We need a lid with two hand clamps for our single-wafer plasma etch chamber, the 200 mm one. It closes the chamber, spreads the gas over the wafer and returns the RF current to the rim. One technician in gloves takes it off for each wet clean: no tools, no gas line to undo, under 10 kg. A clamp should close with less than 100 N and stay where it's put, open or shut. Any long gas passage must open up for wiping. We'll make about 200 a year. It's a premium product, so clean and tight comes before cheap.

Gas is CF4, CHF3, O2 and argon, up to 300 sccm, even to 5% across the wafer. The plasma adds about 150 W and there's no cooling water. Helium leak must stay below 1e-8 mbar l/s from 20 to 90 °C, and the middle may sink 0.2 mm at most under vacuum. Stay within 420 mm square, 190 mm above the rim with the clamps open, and 12 mm below it.

The chamber is fixed. From its centre, front at minus y: bore 248 mm with a flat bare rim; 8 mm dowels at x ±165, y -50, 12 mm proud; a 4.6 mm gas port flush in the rim at x -135.8, y -127.3. Two keepers, 75 mm wide, stand on the front-right to back-left diagonal from 195 mm out. Their roofs start at 200 mm, 45 mm above the rim, and can be shimmed. A block 160 mm wide reaches in from the front to y -145. For the chamber's fittings we need M4 threads in the top at x ±96, y -167 and x 0, y -130, and a 5 mm post, 16 mm high, at x 103, y -171. We're a small machine shop: no money for dedicated tooling, and one fitter does all the assembly.

The designer's answer:

**What loads the lid**

Air presses on everything inside the main seal. At a mean seal diameter of 257.1 mm that is π/4 × 257.1² × 0.1013 N/mm² = 5.3 kN, nearly twice what two clamps give at the load below. So the clamps only start the seal, and the pump seats the lid metal to metal. I estimate 2.6 kN to close seal and RF gasket, so each clamp is designed for 1,400 N. This needs a test.

**Design decisions**

1. **Gas comes up through the rim and runs inside the lid.** A pipe to the middle of the lid would have to be undone at each clean. A hole drilled from port to centre would be 186 mm long at 4.6 mm bore, 40 diameters, and nobody could wipe it. I mill a channel 20 mm wide and 3 mm deep into the top and close it with a flush cover, 63.5 × 237 × 5 mm, on ten M4 screws. The price is one more seal, an O-ring laid as a racetrack round the channel.

2. **The lid plate is 20 mm thick because of its blind holes.** No screw may pierce the vacuum wall. The holes for the gas plate's inserts start 2 mm up in a recess and run 12.2 mm deep, which leaves 5.8 mm above them. A 15 mm plate would leave 0.8 mm. Sag is the lesser demand: a freely supported 18 mm disc on the seal circle sinks 0.05 mm, and one as thin as the 13 mm floor under the cover sinks 0.12 mm. Inside the seal circle only narrow cuts go deeper: holes, the cover's seal groove and the 20 mm wide channel, whose floor is 10 mm. The plate is 380 mm across flats, notched for the block and both keepers.

3. **Groove depth sets every squeeze.** The main ring, 3.53 mm cord in 2.8 mm, is squeezed 21%; the 2.62 mm rings in 2 mm grooves, 24%. Main ring and spiral RF gasket sit in dovetails, so they stay put when the lid is lifted. The inlet ring snaps over an undercut boss. Two notches vent the main groove and let a pick in.

4. **A hole and a slot fit the dowels.** They lie 50 mm off centre, so the lid goes on only one way. A lid 70 K hotter than the chamber grows 330 × 23e-6 × 70 = 0.5 mm between dowels; the 11 mm slot allows 1.5 mm each way.

5. **A drilled plate spreads the gas.** The feed hits a blank middle and spreads in a space 200 mm wide and 4 mm deep. It leaves by 126 holes of 0.8 mm, out to a radius of 96 mm. At the first ring of holes the space offers 2π × 16 × 4 = 402 mm² to the flow, against 63 mm² for all the holes, so the holes govern the flow. The floor is 5 mm thick, which keeps drilling to 6.3 diameters.

6. **The gas plate is screwed on from below.** Screws from above would put eight holes through the vacuum wall. Eight vented M4 screws go into stainless inserts, since aluminium threads would wear at every clean. The plate's top face and screw seats stay bare and carry the RF current.

7. **A threaded ring hides the screws from the plasma.** It screws on the plate's rim, M240 × 1.5. A 0.3 mm gap between its lip and the plate vents the screw bores. It stands 2 mm below the plate, so on the bench the lid rests on the ring and not on its gas holes.

8. **The clamps are toggles.** With a hook and handle in one piece, the keeper's load acts 25 mm from the pivot and the hand 114 mm: 1,400 × 25 / 114 = 307 N, three times the limit, and it wouldn't stay shut. Here a lever pushes a link, and the link turns a pawl under the keeper's roof. Shut, the lever's link pin lies 4° past dead centre. The link carries 1,400 × 25 / 12.1 = 2,900 N, and its line passes 1 mm from the pivot on the holding side.

9. **A spring holds both ends of travel.** Once pumped down, the lid sinks and the keeper's load vanishes, so geometry alone won't hold the lever. A compression spring between riser and link leans 19° one way when open and 12° the other when shut. Both its ends rock on blades.

10. **Frame and riser are separate.** The frame is screwed from below through the riser, and the riser from above into blind holes in the lid. The keeper's load falls 12.5 mm outside the riser's edge; the two inner screws, 53 mm from that edge, take 1,400 × 12.5 / 53 / 2 = 165 N each. The height adds up to the keeper's: 20 + 8 + 27.5 - 10.5 = 45 mm. Shims put the roof 0.1 to 0.2 mm higher, so the clamp bears on the seals and not on metal.

11. **Aluminium for the lid, steel for the linkage.** Aluminium 6061-T6 keeps the mass down and conducts heat: 150 W spread over the gas plate's 5 mm floor gives 150 / (4π × 0.167 × 5) = 14 K from centre to edge. Frame, lever, pawl and link are 42CrMo4, because at the thinnest they have only about 2 to 3 mm of metal round 5 mm pins.

12. **Two handles carry the lid.** A gloved hand can slip on the lid's edges. Each handle leaves 110 × 40 mm for the hand and is held by two M4 screws in blind holes outside the seals. The notch for the block takes 0.46 kg from the front, which moves the balance 0.46 × 165 / 8.6 = 9 mm to the back. The handles are centred there, so the lid rises level off its dowels. Together they add 0.24 kg.

**Making, at 200 lids a year**

- Lid plate: top milled, underside turned for the seals, nickel plated. Inside corners are round.
- Gas cover: milled, seal face lapped, left bare.
- Gas plate and shield ring: turned and threaded, hard anodised. Male thread cut 0.25 mm under size and female 0.25 mm over, for the coat.
- Risers: milled in two set-ups, nickel plated.
- Handles: milled from 16 mm plate, feet drilled from below, nickel plated.
- Frames, levers, pawls, links: milled from bar sold at 30 HRC, so no hardening can warp them; black nickel plated. Castings would need tooling.
- Springs: coiled from 1.4 mm stainless wire and preset.
- Bought: FKM O-rings, RF gasket, pins, inserts, screws.

**Assembly**

1. Fit inserts and post. Lay in the cover seal and screw down the cover.
2. Grease the pins; pin link to lever and pawl. These pins float, shut in by the frame's cheeks.
3. Lower the linkage into the frame. Push the two fixed pins through the slip cheek and press them into the other.
4. Put the spring in through the frame's floor; screw on the riser, which loads it.
5. Screw both clamps and both handles to the lid.
6. Fit main seal, gasket and inlet seal, then gas plate with its seal, then shield ring.
7. Leak test. Shim the keepers on the chamber.

**Check against the brief**

- Under 10 kg: met, 8.6 kg with its two handles.
- No tools, no gas line: met.
- Under 100 N: to be tested. Opening takes about (2,900 × 1 + 2 × 0.15 × 2,900 × 2.5) / 114 = 45 N; I expect 40 to 70 N over the swing.
- Stays open and shut: to be tested. The unloaded lever is held by only 3 to 4 N at its tip.
- Passage wipes clean: met, with the cover off.
- Gas even to 5%: to be tested; estimate 1%.
- 150 W without water: to be tested. Heat leaves through the rim.
- Leak from 20 to 90 °C: to be tested, and open. Helium seeps through FKM itself, and if it stands round the seals that alone exceeds 1e-8 mbar l/s. The buyer must say whether a short spray of helium counts as the test; if not, the seals must change.
- RF current back to the rim: to be tested. It runs from the plate's bare face through the nickelled lid and the gasket, whose resistance has to be measured.
- Sag under 0.2 mm: met by calculation, about 0.05 to 0.12 mm.
- Space: met. 380 mm square (limit 420), 168 mm above the rim with levers up (limit 190), 9 mm below it (limit 12).
- Dowels, port, keepers, block and fittings: met. Dowel holes are 15 mm deep for 12 mm; the inlet lies at x -135.8, y -127.3; the keeper notches are 82 mm wide for 75 and start at 190 mm for 195; the front notch is 172 mm wide for 160 and ends at y -140 for -145. The M4 threads and post are where asked.
- No dedicated tooling: met. The lever's bent tip is left undrilled, since holes there would need a jig.
- Cost: not costed.

Weak spots I accept: the clamp has no adjuster and relies on the keeper's shims. Apart from the spring, the pawl's pin is the hardest-worked piece, at 4,030 / 2 / 19.6 = 103 MPa in shear, with bending on top. The bending is the greater stress and must be worked out before release; it may call for a thicker pin. Some cover screw holes end 2.3 mm above the gas plate's recess. Changing a spring means taking the riser off its frame.

design.py (build123d, millimetres) builds the pieces and their assembly, and ends with product, the parts list, where each made piece names the folder of its shop programs. Its other words: bodies: what moves as one, the first standing still; joins: how the copies of a body hold; joints: a tree, each at 0 in the pose drawn; flexible: thin and springy; stops: copies that meet at the end of a range; loops: pins that close a linkage; springs: their two ends; order: each copy with the way it comes from, and how far; show: about six seconds of the product at work; part_of: the larger machine; yearly: how many are made in a year; spec: the ratings, loads, sizes and flows of such a product; tolerances: datums, sizes and fits that matter, by piece.

FILE: design.py
"""Etch chamber lid for 200 mm wafers, with a centre gas feed and two toggle clamps."""
from math import acos, atan2, cos, degrees, radians, sin, tan

from build123d import *


# The keepers that the pawls catch under belong to the chamber. Their shims set each clamp's force and take up wear:
# a keeper's roof is shimmed to 0.1 to 0.2 above the shut tongue, so that the clamp bears on the seals, not on metal

# Screws and pins
SCREW, SCREW_PITCH, SCREW_CLEAR, SCREW_CORE, SINK_D = 4, 0.7, 4.5, 3.3, 9  # all screws are M4
SHORT_SCREW, LONG_SCREW = 12, 16
SHORT_THREAD, LONG_THREAD, CORE_EXTRA = 9.5, 11, 1.2  # the tap's tip goes 3.5 pitches past the screw's
INSERT_D, INSERT_PITCH, INSERT_CORE, INSERT_L, INSERT_SUNK = 6, 0.75, 5.3, 8, 0.3  # for the gas plate's screws
PIN, PIN_TIGHT, PIN_FREE = 5, 4.97, 5.03  # h6 pins, in holes reamed H7 on these sizes
PIVOT_PIN_L, LINK_PIN_L, PIN_LEAD, PIN_CROWN = 40, 18, 0.8, 0.4

# Lid plate. The clamps stand on its diagonal u, the gas cover lies along its diagonal v.
LID_W, LID_DIAGONAL, LID_T, LID_R = 380, 434, 20, 6
NOTCH_W, NOTCH_DEPTH, NOTCH_R = 172, 50, 7
KEEPER_U, KEEPER_W = 190, 82  # notches for the chamber's keepers
TOP_HOLES = [(-96, -167), (0, -130), (96, -167)]  # tapped for fittings of the chamber
POST, POST_H = (103, -171), 16
POST_L, POST_HOLE = 26, 11.5
# A hole and a slot take the chamber's two ISO 8734 dowels of 8. They lie off centre, so the lid goes on one way only.
DOWEL_X, DOWEL_Y, DOWEL_HOLE, DOWEL_SLOT, DOWEL_DEPTH, DOWEL_LEAD = 165, -50, 8.2, 11, 15, 1
DIAGONAL = Rot(0, 0, -45)
SIDES = [DIAGONAL, DIAGONAL * Rot(0, 0, 180)]

# Handles, either side of the lid. The notch in front moves the lid's balance back, and the handles with it.
HANDLE_X, HANDLE_Y, HANDLE_W, HANDLE_EDGE = 160, 9, 16, 1
GRIP_L, GRIP_ROOM, GRIP_T, GRIP_R = 110, 40, 12, 12  # length and height leave room for a gloved hand
HANDLE_FOOT_L, HANDLE_FOOT_T = 16, 5
HANDLE_SCREWS = [(0, -76.5), (0, 76.5)]
HANDLES = [Pos(x, HANDLE_Y, LID_T) for x in (-HANDLE_X, HANDLE_X)]

# Gas cover and the channel under it
COVER_W, COVER_T, COVER_R, COVER_PLAY = 63.5, 5, 3.5, 0.2
COVER_U, COVER_END, COVER_ROW = -6, 20, 24
COVER_SCREWS = [(COVER_U + u, v) for v in (-102, -45, -159, 12, -209.5) for u in (-COVER_ROW, COVER_ROW)]
CHANNEL_W, CHANNEL_DEPTH, CHANNEL_L = 20, 3, 186
INLET_D, OUTLET_D = 4.6, 6  # the inlet has the bore of a 1/4 inch gas line
INLET = (COVER_U, -CHANNEL_L)

# Seals: AS568 O-rings in FKM. Main and inlet ring stand proud until the chamber's rim squeezes them
CORD, GROOVE_W, GROOVE_DEPTH = 2.62, 3.6, 2
COVER_SEAL_W = 30  # AS568-162, laid as a racetrack
PLATE_LAND_D = 206  # stretches the AS568-171 ring by 1.5%, which keeps it on the gas plate
INLET_SEAL_D = 13.4  # mean diameter of AS568-111
INLET_BOSS_D, INLET_GROOVE_W, INLET_UNDERCUT = 11.6, 6.5, 60  # a half dovetail, wide enough for its cutter
INLET_ROOT_D = INLET_BOSS_D - 2 * GROOVE_DEPTH / tan(radians(INLET_UNDERCUT))
MAIN_CORD, MAIN_SEAL_D, MAIN_MOUTH, MAIN_DEPTH = 3.53, 257.1, 2.95, 2.8  # AS568-274
GASKET_D, GASKET_MOUTH = 271, 2.2  # a metal spiral returns the RF current to the chamber's rim
DOVETAIL_ANGLE, LIP_R, FOOT_R = 66, 0.25, 0.4
MAIN_GROOVE, GASKET_GROOVE = (MAIN_SEAL_D, MAIN_MOUTH, MAIN_DEPTH), (GASKET_D, GASKET_MOUTH, GROOVE_DEPTH)
VENT_D = 6  # notches in the main groove's inner lip vent it and let a pick in
VENTS = PolarLocations((MAIN_SEAL_D - VENT_D) / 2, 2).locations

# Gas plate, and the ring that screws on its rim and hides its screws from the plasma
PLATE_D, PLATE_PITCH, PLATE_T, THREAD_LEAD = 240, 1.5, 9, 1
COAT_ROOM = 0.25  # for the hard anodising, the plate's thread is cut so much under size and the ring's over, crests and roots too
RECESS_D, RECESS_DEPTH = 247, 2
BOLT_CIRCLE, BOLTS, BOLT_START, HEAD_BORE, HEAD_DEPTH = 224, 8, 22.5, 8, 4.5
PLENUM_D, PLENUM_DEPTH, PLENUM_EDGE = 200, 4, 0.5
JET_D, JET_PITCH, JET_RINGS = 0.8, 16, 6
RING_D, RING_BORE, RING_H, RING_T, RING_LEAD, RING_EDGE = 246, 208, 10.5, 2, 2.5, 1  # enters a chamber bore of 248
RING_SEAT_D, RING_GAP, RELIEF_D, RELIEF_W = 233, 0.3, 240.6, 2.3  # the gap vents the screws, and is too narrow for plasma
PLATE_BOLTS = PolarLocations(BOLT_CIRCLE / 2, BOLTS, BOLT_START).locations
JETS = [at for ring in range(1, JET_RINGS + 1) for at in PolarLocations(ring * JET_PITCH, 6 * ring)]

# Clamp: x points outward, z up, both from the lever's pivot; lever and pawl are drawn shut.
PIVOT_U, PIVOT_Z, TOP = 159.5, 27.5, 5.5
RISER_W, RISER_T, RISER_CORNER, RISER_X = 64, 8, 3, -1.5
RISER_SCREWS = [(RISER_X + x, y) for y in (-26, 26) for x in (-21, 21)]
FRAME_W, FRAME_GAP, FRAME_NOSE, FRAME_HEEL, FRAME_R = 39, 20, 23.5, -32.5, 4
HEEL_H, SHOULDER_X = 9.5, -8.5
FLOOR_T, FLOOR_END, WINDOW_L, WINDOW_W = 5, -12.5, 18, 11
FRAME_SCREW_SUNK = 0.3  # keeps their heads off the lid
FRAME_SCREWS = [(x, y * (FRAME_W + FRAME_GAP) / 4) for y in (-1, 1) for x in (-19, 15)]
ARM_W, FORK_W, LINK_T, SLOT_R = 19.6, 10, 9.6, 3.5
INSIDE_R = 5  # inside corners suit a 3/8 inch cutter
LEVER_NOSE, ROOT_Z, FORK_END = 11.5, -10, -6.5
BOSS_FROM, BOSS_TO, BOSS_HOLE_X, BOSS_HOLE_D = -15.5, -39, -24, 4.5
KNEE_X, KNEE_T, RIB_Z = -97.5, 5, -4.5
HOLLOW_W, HOLLOW_FROM, HOLLOW_TO, WEB_T = 14, -45, -88, 4
TIP_L, TIP_T, TIP_ANGLE = 23, 4, 45
SPAN, OPEN = 18, 87  # from pivot to pawl pin; the lever's swing
CRANK, PAWL_ARM, EYE_R, PAST_CENTRE = 9, 17.5, 4.5, 4
TONGUE_FROM, TONGUE_TO, TONGUE_Z, TONGUE_UNDER, TONGUE_W, TAPER_FROM = 20, 30, -10.5, -16.8, 15, 14
PAWL_SLOT_END, PAWL_SLOT_Z, EAR_END = 8.5, -4.5, 2.5
RAMP_L, RAMP_R, TONGUE_TIP_T = 6, 8, 2.5  # the tongue's lead-in over the keeper's floor
# Each end of the spring rocks on the shoulders of a blade, whose tang stands in the coil
BLADE_T, TANG_W, TANG_H, SEAT_R, ROCK_ROOM = 1.5, 5.8, 2, 2.5, 1.9
WELL_W, WELL_DEPTH = 16, 4.5  # the riser's blade stands in a well under the pivot
LINK_SEAT, LINK_SLANT = Vector(-2, -8), 40
SPRING_D, SPRING_WIRE, SPRING_COILS, SPRING_FREE = 9.4, 1.4, 6, 22.6


def polar(length, angle):
    return Vector(length * cos(radians(angle)), length * sin(radians(angle)))


def heading(way):
    return degrees(atan2(way.Y, way.X))


def side(point):
    """A point of the clamp's side view, in space."""
    return Vector(point.X, 0, point.Y)


# The toggle, shut: the lever's link pin lies just past the line from the pivot to the pawl's link pin.
PAWL_PIN = Vector(SPAN, 0)
CRANK_ANGLE = heading(Vector(SPAN, -PAWL_ARM)) + PAST_CENTRE
CRANK_PIN = polar(CRANK, CRANK_ANGLE)
LINK_L = (Vector(SPAN, -PAWL_ARM) - CRANK_PIN).length
LINK_EYE = polar(LINK_L, -LINK_SLANT)
# The toggle, open: the tongue's underside lies on a bevel at the front of the frame's floor.
KNUCKLE = polar(CRANK, CRANK_ANGLE - OPEN)
REACH = KNUCKLE - PAWL_PIN
PAWL_SWING = -90 - heading(REACH) - degrees(acos((PAWL_ARM**2 + REACH.length**2 - LINK_L**2) / (2 * PAWL_ARM * REACH.length)))
ELBOW = PAWL_PIN + polar(PAWL_ARM, -90 - PAWL_SWING)
LINK_TURN = heading(ELBOW - KNUCKLE) + LINK_SLANT
OPEN_STOP = Pos(side(PAWL_PIN)) * Rot(0, PAWL_SWING, 0) * Pos(TAPER_FROM, 0, TONGUE_UNDER)
# The spring leans between its two seats, and changes sides halfway: it holds the clamp open or shut.
LOW_SEAT = Vector(0, -PIVOT_Z - WELL_DEPTH)
HIGH_SEAT = KNUCKLE + LINK_SEAT.rotate(Axis.Z, LINK_TURN)
SPRING_LEAN = heading(HIGH_SEAT - LOW_SEAT) - 90
SPRING_FOOT = LOW_SEAT + polar(BLADE_T / 2 * sin(radians(SPRING_LEAN)), 90 + SPRING_LEAN)
SPRING_HEAD = HIGH_SEAT - polar(BLADE_T / 2 * sin(radians(SPRING_LEAN - LINK_TURN)), 90 + SPRING_LEAN)
SPRING_L = (SPRING_HEAD - SPRING_FOOT).length

# The lid plate's tapped holes are all blind.
OVER = Rot(180, 0, 0)
COVER_TAPS = [DIAGONAL * Pos(u, v, LID_T - COVER_T) for u, v in COVER_SCREWS]
PLATE_TAPS = [at * Pos(0, 0, RECESS_DEPTH) * OVER for at in PLATE_BOLTS]
TOP_TAPS = [end * Pos(PIVOT_U + x, y, LID_T) for end in SIDES for x, y in RISER_SCREWS] + [Pos(*at, LID_T) for at in TOP_HOLES]
TOP_TAPS += [at * Pos(*screw) for at in HANDLES for screw in HANDLE_SCREWS]

UP, DOWN = (Align.CENTER, Align.CENTER, Align.MIN), (Align.CENTER, Align.CENTER, Align.MAX)


def outline(*corners):
    """A polygon from corners (x, y) or (x, y, radius)."""
    with BuildSketch() as shape:
        Polygon(*[corner[:2] for corner in corners], align=None)
        for x, y, radius in (corner for corner in corners if len(corner) == 3):
            fillet(shape.vertices().sort_by_distance((x, y, 0))[0], radius)
    return shape.sketch


def racetrack(width):
    """An oval round the gas channel, in u and v."""
    with BuildSketch() as shape:
        with Locations((COVER_U, -CHANNEL_L / 2)):
            SlotCenterToCenter(CHANNEL_L, width, rotation=90)
    return shape.sketch


def tapped_hole(depth, thread=SCREW, core=SCREW_CORE):
    """The room of a blind tapped hole below z = 0."""
    with BuildPart() as hole:
        Cylinder(thread / 2, depth, align=DOWN)
        Cylinder(core / 2, depth + CORE_EXTRA, align=DOWN)
    return hole.part


def lid_outline():
    with BuildSketch() as shape:
        Rectangle(LID_W, LID_W)
        Rectangle(LID_DIAGONAL, LID_DIAGONAL, rotation=45, mode=Mode.INTERSECT)
        with Locations((0, -LID_W / 2)):
            RectangleRounded(NOTCH_W, 2 * NOTCH_DEPTH, NOTCH_R, mode=Mode.SUBTRACT)
        with Locations(*SIDES), Locations((KEEPER_U + KEEPER_W / 2, 0)):
            RectangleRounded(KEEPER_W, KEEPER_W, NOTCH_R, mode=Mode.SUBTRACT)
        arc_ends = shape.edges().filter_by(GeomType.CIRCLE).vertices()
        fillet([corner for corner in shape.vertices() if corner not in arc_ends], LID_R)
    return shape.sketch


def cover_outline(play=0, overrun=0):
    left, right = COVER_U - COVER_W / 2 - play, COVER_U + COVER_W / 2 + play
    rim, end = -LID_DIAGONAL / 2 - overrun, COVER_END + play
    return outline((left, rim), (right, rim), (right, end, COVER_R), (left, end, COVER_R))


def dovetail(mean_d, width, depth):
    """Section of a groove that keeps its ring when the lid is lifted, as radius and height."""
    mean, mouth = mean_d / 2, width / 2
    floor = mouth + depth / tan(radians(DOVETAIL_ANGLE))
    half = [(floor, -1), (floor, 0), (mouth, 0, LIP_R), (floor, depth, FOOT_R)]
    return outline(*[(mean + r, *rest) for r, *rest in half], *[(mean - r, *rest) for r, *rest in reversed(half)])


def dowel_seats():
    with BuildSketch() as shape:
        with Locations((-DOWEL_X, DOWEL_Y)):
            Circle(DOWEL_HOLE / 2)
        with Locations((DOWEL_X, DOWEL_Y)):
            SlotOverall(DOWEL_SLOT, DOWEL_HOLE)
    return shape.sketch


def make_lid_plate():
    with BuildPart() as lid:
        extrude(lid_outline(), LID_T)
        top, seat = DIAGONAL * Pos(0, 0, LID_T), DIAGONAL * Pos(0, 0, LID_T - COVER_T)
        with BuildSketch(top):
            add(cover_outline(COVER_PLAY, overrun=1))
        extrude(amount=-COVER_T, mode=Mode.SUBTRACT)
        with BuildSketch(seat):  # gas channel
            add(racetrack(CHANNEL_W))
        extrude(amount=-CHANNEL_DEPTH, mode=Mode.SUBTRACT)
        with BuildSketch(seat):  # groove of the cover seal
            add(racetrack(COVER_SEAL_W + GROOVE_W))
            add(racetrack(COVER_SEAL_W - GROOVE_W), mode=Mode.SUBTRACT)
        extrude(amount=-GROOVE_DEPTH, mode=Mode.SUBTRACT)
        with Locations(DIAGONAL * Pos(*INLET)):  # gas inlet with its face seal
            Cylinder(INLET_BOSS_D / 2 + INLET_GROOVE_W, GROOVE_DEPTH, align=UP, mode=Mode.SUBTRACT)
            Cone(INLET_BOSS_D / 2, INLET_ROOT_D / 2, GROOVE_DEPTH, align=UP)
            Hole(INLET_D / 2)
        Hole(OUTLET_D / 2)
        Cylinder(RECESS_D / 2, RECESS_DEPTH, align=UP, mode=Mode.SUBTRACT)  # takes gas plate and shield ring
        for groove in (MAIN_GROOVE, GASKET_GROOVE):
            with BuildSketch(Plane.XZ):
                add(dovetail(*groove))
            revolve(axis=Axis.Z, mode=Mode.SUBTRACT)
        with Locations(*VENTS):
            Cylinder(VENT_D / 2, RECESS_DEPTH, align=UP, mode=Mode.SUBTRACT)
        extrude(dowel_seats(), DOWEL_DEPTH, mode=Mode.SUBTRACT)
        chamfer(lid.edges(Select.LAST).group_by(Axis.Z)[0], DOWEL_LEAD)
        with Locations(*COVER_TAPS):
            add(tapped_hole(SHORT_THREAD), mode=Mode.SUBTRACT)
        with Locations(*PLATE_TAPS):
            add(tapped_hole(LONG_THREAD, INSERT_D, INSERT_CORE), mode=Mode.SUBTRACT)
        with Locations(*TOP_TAPS):
            add(tapped_hole(LONG_THREAD), mode=Mode.SUBTRACT)
        with Locations((*POST, LID_T)):
            Hole(PIN_TIGHT / 2, POST_HOLE)
    return lid.part


def make_gas_cover():
    with BuildPart() as cover:
        extrude(cover_outline(), COVER_T)
        with Locations(*[(u, v, COVER_T) for u, v in COVER_SCREWS]):
            CounterSinkHole(SCREW_CLEAR / 2, SINK_D / 2, counter_sink_angle=90)
    return cover.part


def make_gas_plate():  # its top face and screw seats are left bare, and carry the RF current into the lid
    with BuildPart() as plate:
        Cylinder(PLATE_D / 2, PLATE_T, align=UP)
        chamfer(plate.edges().filter_by(GeomType.CIRCLE), THREAD_LEAD)
        with Locations((0, 0, PLATE_T)):  # the feed strikes the plenum's blank middle and spreads
            Cylinder(PLENUM_D / 2, PLENUM_DEPTH, align=DOWN, mode=Mode.SUBTRACT)
        chamfer(plate.edges(Select.LAST).group_by(Axis.Z)[-1], PLENUM_EDGE)
        with BuildSketch(Plane.XY.offset(PLATE_T)):
            Circle(PLATE_LAND_D / 2 + GROOVE_W)
            Circle(PLATE_LAND_D / 2, mode=Mode.SUBTRACT)
        extrude(amount=-GROOVE_DEPTH, mode=Mode.SUBTRACT)
        with Locations(*[at * OVER for at in PLATE_BOLTS]):
            CounterBoreHole(SCREW_CLEAR / 2, HEAD_BORE / 2, HEAD_DEPTH)
        with Locations(*JETS):
            Hole(JET_D / 2)
    return plate.part


def make_shield_ring():  # also covers the lid's nickel, and keeps the jets off the bench
    with BuildPart() as ring:
        Cylinder(RING_D / 2, RING_H, align=UP)
        chamfer(ring.edges().sort_by(Axis.Z)[0], RING_LEAD)
        with Locations(OVER):
            CounterSinkHole(RING_BORE / 2, RING_BORE / 2 + RING_EDGE, counter_sink_angle=90)
        for diameter, floor, height in ((PLATE_D, RING_T, RING_H), (RELIEF_D, RING_T, RELIEF_W), (RING_SEAT_D, RING_T - RING_GAP, RING_GAP)):
            with Locations((0, 0, floor)):
                Cylinder(diameter / 2, height, align=UP, mode=Mode.SUBTRACT)
    return ring.part


def handle_outline():
    inner, outer = GRIP_L / 2, GRIP_L / 2 + GRIP_T
    half = [(inner, GRIP_ROOM, INSIDE_R), (inner, 0), (outer + HANDLE_FOOT_L, 0), (outer + HANDLE_FOOT_L, HANDLE_FOOT_T),
            (outer, HANDLE_FOOT_T, INSIDE_R), (outer, GRIP_ROOM + GRIP_T, GRIP_R)]
    return outline(*half, *[(-y, *rest) for y, *rest in reversed(half)])


def make_handle():
    with BuildPart() as handle:
        with BuildSketch(Plane.YZ):
            add(handle_outline())
        extrude(amount=HANDLE_W / 2, both=True)
        edges = handle.edges().group_by(Axis.X)
        chamfer([*edges[0], *edges[-1]], HANDLE_EDGE)  # spares the gloves
        with Locations(*HANDLE_SCREWS):
            Hole(SCREW_CLEAR / 2)
    return handle.part


def riser_outline():
    with BuildSketch() as shape:
        with Locations((RISER_X, 0)):
            Rectangle(RISER_W, RISER_W)
        chamfer(shape.vertices(), RISER_CORNER)
    return shape.sketch


def well():
    return slot(-WELL_W / 2, WELL_W / 2, WELL_W, SEAT_R)


def well_halves():
    """Either side of the blade the well is deeper, so that the spring's end can rock."""
    return [slot(hand * BLADE_T / 2, hand * WELL_W / 2, WELL_W, SEAT_R) for hand in (1, -1)]


def make_riser():
    with BuildPart() as riser:
        extrude(riser_outline(), RISER_T)
        shoulders = Pos(0, 0, RISER_T - WELL_DEPTH)
        extrude(shoulders * well(), WELL_DEPTH, mode=Mode.SUBTRACT)
        for half in well_halves():
            extrude(shoulders * half, -ROCK_ROOM, mode=Mode.SUBTRACT)
        with Locations(shoulders):
            Box(BLADE_T, TANG_W, TANG_H, align=UP)
        with Locations((BOSS_HOLE_X, 0)):  # tapped for a lock-out screw through the shut lever's boss
            Hole(SCREW / 2)
        with Locations(*RISER_SCREWS):
            Hole(SCREW_CLEAR / 2)
        with Locations(*[Pos(*at) * OVER for at in FRAME_SCREWS]):
            CounterSinkHole(SCREW_CLEAR / 2, SINK_D / 2 + FRAME_SCREW_SUNK, counter_sink_angle=90)
    return riser.part


def frame_outline():
    return outline((FRAME_HEEL, -PIVOT_Z), (FRAME_NOSE, -PIVOT_Z), (FRAME_NOSE, TOP, FRAME_R),
                   (SHOULDER_X, TOP, FRAME_R), (FRAME_HEEL, HEEL_H - PIVOT_Z, FRAME_R))


def floor_opening():
    """Behind the floor the frame is open, and the lever's boss lands on the riser."""
    back, half = FRAME_HEEL - FRAME_GAP, FRAME_GAP / 2
    return outline((back, -half), (FLOOR_END, -half, SEAT_R), (FLOOR_END, half, SEAT_R), (back, half))


def window():
    """The spring goes in through the floor, after the toggle is pinned."""
    return slot(-WINDOW_L / 2, WINDOW_L / 2, WINDOW_W, SEAT_R)


def make_clamp_frame():
    with BuildPart() as frame:
        with BuildSketch(Plane.XZ):
            add(frame_outline())
            with Locations((0, 0), PAWL_PIN):
                Circle(PIN_TIGHT / 2, mode=Mode.SUBTRACT)
        extrude(amount=FRAME_W / 2, both=True)
        with BuildSketch(Plane.XZ), Locations((0, 0), PAWL_PIN):  # the pins slip through one cheek and are pressed into the other
            Circle(PIN_FREE / 2)
        extrude(amount=FRAME_W / 2, mode=Mode.SUBTRACT)
        with Locations((0, 0, FLOOR_T - PIVOT_Z)):
            Box(-3 * FRAME_HEEL, FRAME_GAP, PIVOT_Z + TOP, align=UP, mode=Mode.SUBTRACT)
        with Locations(OPEN_STOP):
            Box(FRAME_GAP, FRAME_GAP, FLOOR_T, align=UP, mode=Mode.SUBTRACT)
        extrude(floor_opening(), PIVOT_Z, both=True, mode=Mode.SUBTRACT)
        extrude(window(), -PIVOT_Z, mode=Mode.SUBTRACT)
        with Locations(*[Pos(x, y, -PIVOT_Z) * OVER for x, y in FRAME_SCREWS]):
            add(tapped_hole(LONG_THREAD), mode=Mode.SUBTRACT)
    return frame.part


def arm_corners():
    """The lever's side view from the nose over the tip to the boss."""
    end = Vector(KNEE_X, TOP) - polar(TIP_L, TIP_ANGLE)
    inner_end = end + polar(TIP_T, TIP_ANGLE - 90)
    inner_knee = inner_end.X + (TOP - KNEE_T - inner_end.Y) / tan(radians(TIP_ANGLE))
    return [(LEVER_NOSE, ROOT_Z, EYE_R), (LEVER_NOSE, TOP, FRAME_R), (KNEE_X, TOP, INSIDE_R), (end.X, end.Y, 1),
            (inner_end.X, inner_end.Y, 1), (inner_knee, TOP - KNEE_T, INSIDE_R), (HOLLOW_FROM, RIB_Z)]


def boss_plan():
    half = ARM_W / 2
    with BuildSketch() as shape:
        Polygon((BOSS_TO + half, -half), (BOSS_FROM, -half), (BOSS_FROM, half), (BOSS_TO + half, half), align=None)
        with Locations((BOSS_TO + half, 0)):
            Circle(half)
    return shape.sketch


def slot(start, end, width, radius=SLOT_R):
    """A milled slot along x."""
    with BuildSketch() as shape:
        with Locations(((start + end) / 2, 0)):
            RectangleRounded(abs(end - start), width, radius)
    return shape.sketch


def make_lever():
    round_from = BOSS_TO + ARM_W / 2
    with BuildPart() as lever:
        with BuildSketch(Plane.XZ):
            add(outline(*arm_corners(), (round_from, RIB_Z), (round_from, -PIVOT_Z), (BOSS_FROM, -PIVOT_Z), (BOSS_FROM, ROOT_Z, INSIDE_R)))
        extrude(amount=ARM_W / 2, both=True)
        extrude(boss_plan(), -PIVOT_Z)
        with BuildSketch(Plane.XY.offset(TOP - WEB_T)):  # hollow between two ribs
            add(slot(HOLLOW_FROM, HOLLOW_TO, HOLLOW_W))
        extrude(amount=-PIVOT_Z, mode=Mode.SUBTRACT)
        extrude(slot(FORK_END, LEVER_NOSE + FORK_W, FORK_W), PIVOT_Z, both=True, mode=Mode.SUBTRACT)  # fork
        with Locations(Rot(90, 0, 0)), Locations((0, 0), CRANK_PIN):
            Hole(PIN_FREE / 2)
        with Locations((BOSS_HOLE_X, 0)):
            Hole(BOSS_HOLE_D / 2)
    return lever.part


def pawl_outline():
    heel, shoulder = -PAWL_ARM - EYE_R, TONGUE_FROM - (TOP - TONGUE_Z)
    return outline((-EYE_R, TOP, FRAME_R), (-EYE_R, heel, EYE_R), (EAR_END, heel, EYE_R), (PAWL_SLOT_END, TONGUE_UNDER, INSIDE_R),
                   (TONGUE_TO - RAMP_L, TONGUE_UNDER, RAMP_R), (TONGUE_TO, TONGUE_Z - TONGUE_TIP_T, 1), (TONGUE_TO, TONGUE_Z, 1),
                   (TONGUE_FROM, TONGUE_Z, INSIDE_R), (shoulder, TOP, FRAME_R))


def pawl_plan():
    half = [(-EYE_R, ARM_W / 2), (TAPER_FROM, ARM_W / 2), (TONGUE_TO, TONGUE_W / 2)]
    return outline(*[(x, -y) for x, y in half], *reversed(half))


def make_pawl():
    with BuildPart() as pawl:
        with BuildSketch(Plane.XZ):
            add(pawl_outline())
            with Locations((0, 0), (0, -PAWL_ARM)):
                Circle(PIN_FREE / 2, mode=Mode.SUBTRACT)
        extrude(amount=ARM_W / 2, both=True)
        extrude(pawl_plan(), PIVOT_Z, both=True, mode=Mode.INTERSECT)
        with BuildSketch(Plane.XY.offset(PAWL_SLOT_Z)):  # fork for the link
            add(slot(-EYE_R - FORK_W, PAWL_SLOT_END, FORK_W))
        extrude(amount=-PIVOT_Z, mode=Mode.SUBTRACT)
    return pawl.part


def blade_reliefs():
    """The round ends of the slots either side of the link's blade."""
    return [LINK_SEAT + (hand * (BLADE_T / 2 + SEAT_R), ROCK_ROOM - SEAT_R) for hand in (1, -1)]


def link_outline():
    front, tip = blade_reliefs()[0].X, LINK_SEAT.Y - TANG_H
    with BuildSketch() as shape:
        with Locations(LINK_EYE / 2):
            SlotCenterToCenter(LINK_L, 2 * EYE_R, rotation=-LINK_SLANT)
        add(outline((-EYE_R, 0), (-EYE_R, tip), (front, tip), (front, 0)))
        with Locations(*[end - (0, TANG_H) for end in blade_reliefs()]):
            SlotCenterToCenter(2 * TANG_H, 2 * SEAT_R, rotation=90, mode=Mode.SUBTRACT)
    return shape.sketch


def make_link():
    with BuildPart() as link:
        with BuildSketch(Plane.XZ):
            add(link_outline())
            with Locations((0, 0), LINK_EYE):
                Circle(PIN_FREE / 2, mode=Mode.SUBTRACT)
        extrude(amount=LINK_T / 2, both=True)
        with Locations(side(LINK_SEAT)), Locations((0, LINK_T / 2), (0, -LINK_T / 2)):  # the blade's shoulders
            Box(2 * SEAT_R, LINK_T - TANG_W, TANG_H, align=DOWN, mode=Mode.SUBTRACT)
    return link.part


def make_spring():
    with BuildPart() as spring:
        Cylinder(SPRING_D / 2, SPRING_L, align=UP)
        Hole(SPRING_D / 2 - SPRING_WIRE)
    return spring.part


def make_pin(length):
    with BuildPart() as pin:
        Cylinder(PIN / 2, length, align=UP)
        fillet(pin.edges().sort_by(Axis.Z)[-1], PIN_CROWN)
        chamfer(pin.edges().sort_by(Axis.Z)[0], PIN_LEAD * tan(radians(15)), PIN_LEAD, reference=pin.faces().sort_by(Axis.Z)[0])
    return pin.part


def make_insert():
    with BuildPart() as insert:
        Cylinder(INSERT_D / 2, INSERT_L, align=DOWN)
        Hole(SCREW / 2)
    return insert.part


def make_o_ring(mean_d, cord):
    with BuildPart() as ring:
        Torus(mean_d / 2, cord / 2)
    return ring.part


def make_cover_seal():
    with BuildPart() as ring:
        path = racetrack(COVER_SEAL_W).wire()
        with BuildSketch(Plane(path @ 0, z_dir=path % 0)):
            Circle(CORD / 2)
        sweep(path=path)
    return ring.part


def make_screw(head, length):
    """An M4 socket screw; its origin is on the face that bears, or on top of a countersunk head."""
    r = SCREW / 2
    rim, top, key = {"countersunk": ([(r, -2.48), (4.48, 0)], 0, 2.5), "cap": ([(r, 0), (3.5, 0), (3.5, 4)], 4, 3),
                     "button": ([(r, 0), (3.8, 0), (3.8, 0.35)], 2.2, 2.5)}[head]
    with BuildPart() as screw:
        with BuildSketch(Plane.XZ):
            with BuildLine():
                Polyline((0, top), (0, -length), (r - 0.4, -length), (r, 0.4 - length), *rim)
                if head == "button":
                    Line(RadiusArc(rim[-1], (1.6, top), -4) @ 1, (0, top))
                else:
                    Line(rim[-1], (0, top))
            make_face()
        revolve(axis=Axis.Z)
        with BuildSketch(Plane.XY.offset(top)):
            RegularPolygon(key / 2, 6, major_radius=False)
        extrude(amount=-0.6 * key, mode=Mode.SUBTRACT)
        if head == "cap":  # vented for vacuum
            Hole(0.5)
    return screw.part


# Places in the product: the shield ring lies on the floor.
PLATE = Pos(0, 0, RING_T)
LID = PLATE * Pos(0, 0, PLATE_T - RECESS_DEPTH)
COVER = LID * DIAGONAL * Pos(0, 0, LID_T - COVER_T)
RISERS = [LID * end * Pos(PIVOT_U, 0, LID_T) for end in SIDES]
CLAMPS = [riser * Pos(0, 0, RISER_T + PIVOT_Z) for riser in RISERS]


def across(point, length):
    """The place of a pin that lies across a clamp."""
    return Pos(point.X, length / 2, point.Y) * Rot(90, 0, 0)


if __name__ == "__main__":
    riser, frame, lever, pawl, link, spring = make_riser(), make_clamp_frame(), make_lever(), make_pawl(), make_link(), make_spring()
    pivot_pin, link_pin, insert = make_pin(PIVOT_PIN_L), make_pin(LINK_PIN_L), make_insert()
    cover_screw, frame_screw = make_screw("countersunk", SHORT_SCREW), make_screw("countersunk", LONG_SCREW)
    plate_screw, riser_screw = make_screw("cap", SHORT_SCREW), make_screw("button", LONG_SCREW)
    handle, handle_screw = make_handle(), make_screw("button", SHORT_SCREW)
    assembly = Compound(children=[
        LID * make_lid_plate(),  # Lid plate-1
        COVER * make_gas_cover(),  # Gas cover-1
        COVER * Pos(0, 0, -GROOVE_DEPTH / 2) * make_cover_seal(),  # Cover seal-1
        *[COVER * Pos(u, v, COVER_T) * cover_screw for u, v in COVER_SCREWS],  # Cover screw
        *[LID * at * Pos(0, 0, -INSERT_SUNK) * insert for at in PLATE_TAPS],  # Thread insert
        PLATE * make_gas_plate(),  # Gas plate-1
        PLATE * Pos(0, 0, PLATE_T - GROOVE_DEPTH / 2) * make_o_ring(PLATE_LAND_D + CORD, CORD),  # Gas plate seal-1
        *[PLATE * at * Pos(0, 0, HEAD_DEPTH) * OVER * plate_screw for at in PLATE_BOLTS],  # Gas plate screw
        Location() * make_shield_ring(),  # Shield ring-1
        LID * Pos(0, 0, MAIN_DEPTH - MAIN_CORD / 2) * make_o_ring(MAIN_SEAL_D, MAIN_CORD),  # Main seal-1
        LID * Pos(0, 0, GROOVE_DEPTH - CORD / 2) * make_o_ring(GASKET_D, CORD),  # RF gasket-1
        LID * DIAGONAL * Pos(*INLET, GROOVE_DEPTH - CORD / 2) * make_o_ring(INLET_SEAL_D, CORD),  # Inlet seal-1
        LID * Pos(*POST, LID_T + POST_H - POST_L) * make_pin(POST_L),  # Post-1
        *[LID * at * handle for at in HANDLES],  # Handle
        *[LID * at * Pos(x, y, HANDLE_FOOT_T) * handle_screw for at in HANDLES for x, y in HANDLE_SCREWS],  # Handle screw
        *[at * riser for at in RISERS],  # Riser
        *[at * Pos(x, y, RISER_T) * riser_screw for at in RISERS for x, y in RISER_SCREWS],  # Riser screw
        *[at * Pos(x, y, FRAME_SCREW_SUNK) * OVER * frame_screw for at in RISERS for x, y in FRAME_SCREWS],  # Frame screw
        *[at * frame for at in CLAMPS],  # Clamp frame
        *[at * Rot(0, OPEN, 0) * lever for at in CLAMPS],  # Lever
        *[at * Pos(side(PAWL_PIN)) * Rot(0, PAWL_SWING, 0) * pawl for at in CLAMPS],  # Pawl
        *[at * Pos(side(KNUCKLE)) * Rot(0, -LINK_TURN, 0) * link for at in CLAMPS],  # Link
        *[at * Pos(side(SPRING_FOOT)) * Rot(0, -SPRING_LEAN, 0) * spring for at in CLAMPS],  # Spring
        *[at * across(point, PIVOT_PIN_L) * pivot_pin for at in CLAMPS for point in (Vector(), PAWL_PIN)],  # Pivot pin
        *[at * across(point, LINK_PIN_L) * link_pin for at in CLAMPS for point in (KNUCKLE, ELBOW)],  # Link pin
    ])


def place(n, point):
    """A point of clamp n's side view, in the product."""
    return tuple((CLAMPS[n - 1] * Pos(side(point))).position)


def way(n, x, y, z):
    """A direction of clamp n, in the product."""
    return tuple((SIDES[n - 1] * Pos(x, y, z)).position)


def copies(name, count, n=1):
    return [f"{name}-{(n - 1) * count + k + 1}" for k in range(count)]


def dowel(length, note=""):
    return {"bought": f"hardened dowel pin {PIN} h6 x {length}, stainless C1{note}", "material": "stainless steel 420", "finish": "stainless steel"}


def thread(male, d, pitch, start, end):
    return {"male": male, "d": d, "pitch": pitch, "from": [0, 0, start], "to": [0, 0, end]}


def clamp_joints(n):
    axis = way(n, 0, -1, 0)
    return [
        {"name": f"lever{n}", "type": "hinge", "on": "lid", "moves": f"lever{n}", "at": place(n, Vector()), "axis": axis,
         "range": [0, OPEN], "holds_by": [f"Spring-{n}", f"Link-{n}"]},  # shut, the keeper's load past centre holds it too
        {"name": f"link{n}", "type": "hinge", "on": f"lever{n}", "moves": f"link{n}", "at": place(n, KNUCKLE), "axis": axis},
        {"name": f"pawl{n}", "type": "hinge", "on": "lid", "moves": f"pawl{n}", "at": place(n, PAWL_PIN), "axis": axis}]


def clamp_order(n):
    sideways, lean = way(n, 0, -1, 0), way(n, *side(polar(-1, 90 + SPRING_LEAN)))
    lever_pin, pawl_pin = copies("Link pin", 2, n)
    return [
        {"group": f"toggle{n}", "steps": [
            {"put": [f"Link-{n}"]},
            {"put": [f"Lever-{n}"], "from": UPWARD, "travel": 30},
            {"put": [lever_pin], "from": sideways, "travel": 25},
            {"put": [f"Pawl-{n}"], "from": way(n, 1, 0, 0), "travel": 30},
            {"put": [pawl_pin], "from": sideways, "travel": 25}]},
        {"group": f"clamp{n}", "steps": [
            {"put": [f"Clamp frame-{n}"]},
            {"put": [f"@toggle{n}"], "from": UPWARD, "travel": 45},
            {"put": copies("Pivot pin", 2, n), "from": sideways, "travel": 45},
            {"put": [f"Spring-{n}"], "from": lean, "travel": 25},
            {"put": [f"Riser-{n}"], "from": DOWNWARD, "travel": 20},
            {"put": copies("Frame screw", 4, n), "from": DOWNWARD, "travel": 20}]},
        {"put": [f"@clamp{n}"], "from": UPWARD, "travel": 30},
        {"put": copies("Riser screw", 4, n), "from": UPWARD, "travel": 40}]


BOTH, UPWARD, DOWNWARD = (1, 2), (0, 0, 1), (0, 0, -1)
SEAL_LAND, DOWEL_SEAT = (0, (MAIN_SEAL_D + GASKET_D) / 4, 0), (DOWEL_HOLE / 2 - DOWEL_X, DOWEL_Y, DOWEL_DEPTH / 2)
ALUMINIUM, STEEL = "aluminium 6061-T6", "alloy steel 42CrMo4"
BLACK_STEEL = {"material": STEEL, "finish": "black plated steel"}  # 30 HRC as sold, under black electroless nickel: hard, rust-proof, no paint to chip
ANODISED = {"material": ALUMINIUM, "finish": "grey anodised aluminium"}
GREASED = ", fitted with PFPE vacuum grease"
FKM = {"material": "rubber FKM", "finish": "black rubber"}
STAINLESS = {"material": "stainless steel 316", "finish": "stainless steel"}

product = {
    "name": "Etch chamber lid with clamps",
    "yearly": 200,
    "part_of": "plasma etch chamber",
    "pieces": {
        "Lid plate": {"folder": "lid_plate", "material": ALUMINIUM, "finish": "nickel"},
        "Gas cover": {"folder": "gas_cover", "material": ALUMINIUM, "finish": "aluminium"},
        "Gas plate": {"folder": "gas_plate", **ANODISED, "threads": [thread(True, PLATE_D, PLATE_PITCH, 0, PLATE_T)]},
        "Shield ring": {"folder": "shield_ring", **ANODISED, "threads": [thread(False, PLATE_D, PLATE_PITCH, RING_T + RELIEF_W, RING_H)]},
        "Riser": {"folder": "riser", "material": ALUMINIUM, "finish": "nickel"},
        "Handle": {"folder": "handle", "material": ALUMINIUM, "finish": "nickel"},
        "Clamp frame": {"folder": "clamp_frame", **BLACK_STEEL},
        "Lever": {"folder": "lever", **BLACK_STEEL},
        "Pawl": {"folder": "pawl", **BLACK_STEEL},
        "Link": {"folder": "link", **BLACK_STEEL},
        "Spring": {"folder": "spring", "material": "stainless steel 304", "finish": "stainless steel"},
        "Pivot pin": dowel(PIVOT_PIN_L, GREASED),
        "Link pin": dowel(LINK_PIN_L, GREASED),  # floats in its holes, shut in by the frame's cheeks
        "Post": dowel(POST_L),
        "Cover screw": {"bought": f"ISO10642 M4x{SHORT_SCREW}", **STAINLESS},
        "Frame screw": {"bought": f"ISO10642 M4x{LONG_SCREW}", **STAINLESS},
        "Riser screw": {"bought": f"ISO7380 M4x{LONG_SCREW}", **STAINLESS},
        "Handle screw": {"bought": f"ISO7380 M4x{SHORT_SCREW}", **STAINLESS},
        "Gas plate screw": {"bought": f"vented socket cap screw M4x{SHORT_SCREW}, A4", **STAINLESS, "grams": 2,
                            "threads": [thread(True, SCREW, SCREW_PITCH, 0, -SHORT_SCREW)]},
        "Thread insert": {"bought": f"solid thread insert M4, outside M{INSERT_D}x{INSERT_PITCH}, {INSERT_L} long, non-galling stainless", **STAINLESS, "grams": 1,
                          "threads": [thread(True, INSERT_D, INSERT_PITCH, 0, -INSERT_L), thread(False, SCREW, SCREW_PITCH, 0, -INSERT_L)]},
        "RF gasket": {"bought": f"spiral RF gasket, {CORD} section, low force, ring of {GASKET_D}", "material": "stainless spring steel 301",
                      "finish": "stainless steel", "grams": 3, "flexible": True},  # wound from strip 0.05 thick
        "Main seal": {"bought": "O-ring AS568-274, 253.59 x 3.53, FKM", **FKM},
        "Gas plate seal": {"bought": "O-ring AS568-171, 202.87 x 2.62, FKM", **FKM},
        "Cover seal": {"bought": "O-ring AS568-162, 145.72 x 2.62, FKM", **FKM},
        "Inlet seal": {"bought": "O-ring AS568-111, 10.77 x 2.62, FKM", **FKM},
    },
    "bodies": {"lid": ["Lid plate-1"],
               **{f"lever{n}": [f"Lever-{n}", f"Link pin-{2 * n - 1}"] for n in BOTH},
               **{f"link{n}": [f"Link-{n}"] for n in BOTH},
               **{f"pawl{n}": [f"Pawl-{n}", f"Link pin-{2 * n}"] for n in BOTH}},
    "joins": [*[[pin, f"Clamp frame-{n}", "press"] for n in BOTH for pin in copies("Pivot pin", 2, n)],
              ["Post-1", "Lid plate-1", "press"],
              ["Inlet seal-1", "Lid plate-1", "snap"]],
    "joints": [joint for n in BOTH for joint in clamp_joints(n)],
    "loops": [{"between": [f"link{n}", f"pawl{n}"], "at": place(n, ELBOW), "axis": way(n, 0, -1, 0)} for n in BOTH],
    "stops": [*[{"joint": f"lever{n}", "at": OPEN, "between": [f"Lever-{n}", f"Riser-{n}"]} for n in BOTH],
              *[{"joint": f"lever{n}", "at": 0, "between": [f"Pawl-{n}", f"Clamp frame-{n}"]} for n in BOTH]],
    "springs": [{"copy": f"Spring-{n}", "from": ["lid", place(n, SPRING_FOOT)], "to": [f"link{n}", place(n, SPRING_HEAD)]} for n in BOTH],
    "order": [
        {"put": ["Lid plate-1"]},
        {"put": copies("Thread insert", BOLTS), "from": DOWNWARD, "travel": 15},
        {"put": ["Post-1"], "from": UPWARD, "travel": 15},
        {"put": ["Cover seal-1"], "from": UPWARD, "travel": 15},
        {"put": ["Gas cover-1"], "from": UPWARD, "travel": 15},
        {"put": copies("Cover screw", len(COVER_SCREWS)), "from": UPWARD, "travel": 20},
        *clamp_order(1), *clamp_order(2),
        {"put": copies("Handle", len(HANDLES)), "from": UPWARD, "travel": 30},
        {"put": copies("Handle screw", len(HANDLES) * len(HANDLE_SCREWS)), "from": UPWARD, "travel": 40},
        {"put": ["Main seal-1", "RF gasket-1", "Inlet seal-1"], "from": DOWNWARD, "travel": 15},
        {"group": "showerhead", "steps": [
            {"put": ["Gas plate-1"]},
            {"put": ["Gas plate seal-1"], "from": UPWARD, "travel": 15}]},
        {"put": ["@showerhead"], "from": DOWNWARD, "travel": 20},
        {"put": copies("Gas plate screw", BOLTS), "from": DOWNWARD, "travel": 25},
        {"put": ["Shield ring-1"], "from": DOWNWARD, "travel": 15}],
    # What meets the chamber is held closer: seal land and dowel hole, and the sizes that set the tongue's height.
    "tolerances": {
        "Lid plate": {"general": "ISO 2768-mK", "datums": [SEAL_LAND, (RECESS_D / 2, 0, RECESS_DEPTH / 2), (*POST, LID_T - POST_HOLE / 2)],
                      "features": [{"at": SEAL_LAND, "place": 0.05, "ra": 0.8}, {"at": DOWEL_SEAT, "size": "H9", "position": 0.1}]},
        "Pawl": {"features": [{"at": (TONGUE_TO - RAMP_L / 2, 0, TONGUE_Z), "place": 0.05, "ra": 0.8}]},
        "Link": {"features": [{"at": tuple(side(LINK_EYE)), "size": "H7", "position": 0.05}]}},
    "show": [{"move": {"lever1": OPEN}, "seconds": 1.5}, {"move": {"lever2": OPEN}, "seconds": 1.5},
             {"move": {"lever1": OPEN, "lever2": OPEN}, "seconds": 1}, {"move": {"lever1": 0, "lever2": 0}, "seconds": 2}],
    "spec": {
        "size": [LID_W, LID_W, None], "grams": 8600, "wafer": 200, "mbar": 0.01, "range_c": [20, 90], "celsius": [15, 90],
        "bar": 1,  # the room's air, from outside
        "watts": 150,  # heat from the plasma, the lid draws no power
        "vacuum": ["Lid plate-1", "Gas cover-1"], "meets": ["CF4", "CHF3", "O2 plasma"],
        "wetted": ["Lid plate-1", "Gas cover-1", "Gas plate-1", "Shield ring-1", "Main seal-1", "Inlet seal-1", "Cover seal-1", "Gas plate seal-1",
                   *copies("Gas plate screw", BOLTS), *copies("Thread insert", BOLTS)],
        "mates": [["Lid plate-1", "chamber rim, O-ring AS568-274", tuple(LID.position), DOWNWARD],
                  ["Lid plate-1", "gas inlet, O-ring AS568-111", tuple((LID * DIAGONAL * Pos(*INLET)).position), DOWNWARD],
                  *[["Lid plate-1", "chamber dowel 8", (x, DOWEL_Y, LID.position.Z), DOWNWARD] for x in (-DOWEL_X, DOWEL_X)],
                  *[[f"Pawl-{n}", "chamber keeper, shimmed to height"] for n in BOTH]],
        # The gas is at 0.05 bar absolute at most, and leaves by all the jets
        "flows": [{"of": "etch gas", "bar": 0.05, "in": tuple((LID * DIAGONAL * Pos(*INLET, 1)).position), "out": (JET_PITCH, 0, RING_T + 1), "bore": JET_D}],
        # The lid's load is 1 bar spread within the main seal, and the pawls, when shut, bear what closes seals and gasket
        "loads": [{"on": "Lid plate-1", "newtons": 5300, "way": DOWNWARD, "at": (0, 0, LID.position.Z + LID_T)},
                  *[{"joint": f"lever{n}", "newtons": 100} for n in BOTH],
                  *[{"on": f"Pawl-{n}", "newtons": 1400, "way": way(n, *side(polar(1, -90 - PAWL_SWING))),
                     "at": place(n, PAWL_PIN + Vector((TONGUE_FROM + TONGUE_TO) / 2, TONGUE_Z).rotate(Axis.Z, -PAWL_SWING))} for n in BOTH]],
        "work": [{"drive": f"lever{n}", "by": "hand", "out": f"pawl{n}", "travel": round(PAWL_SWING)} for n in BOTH],
    },
}
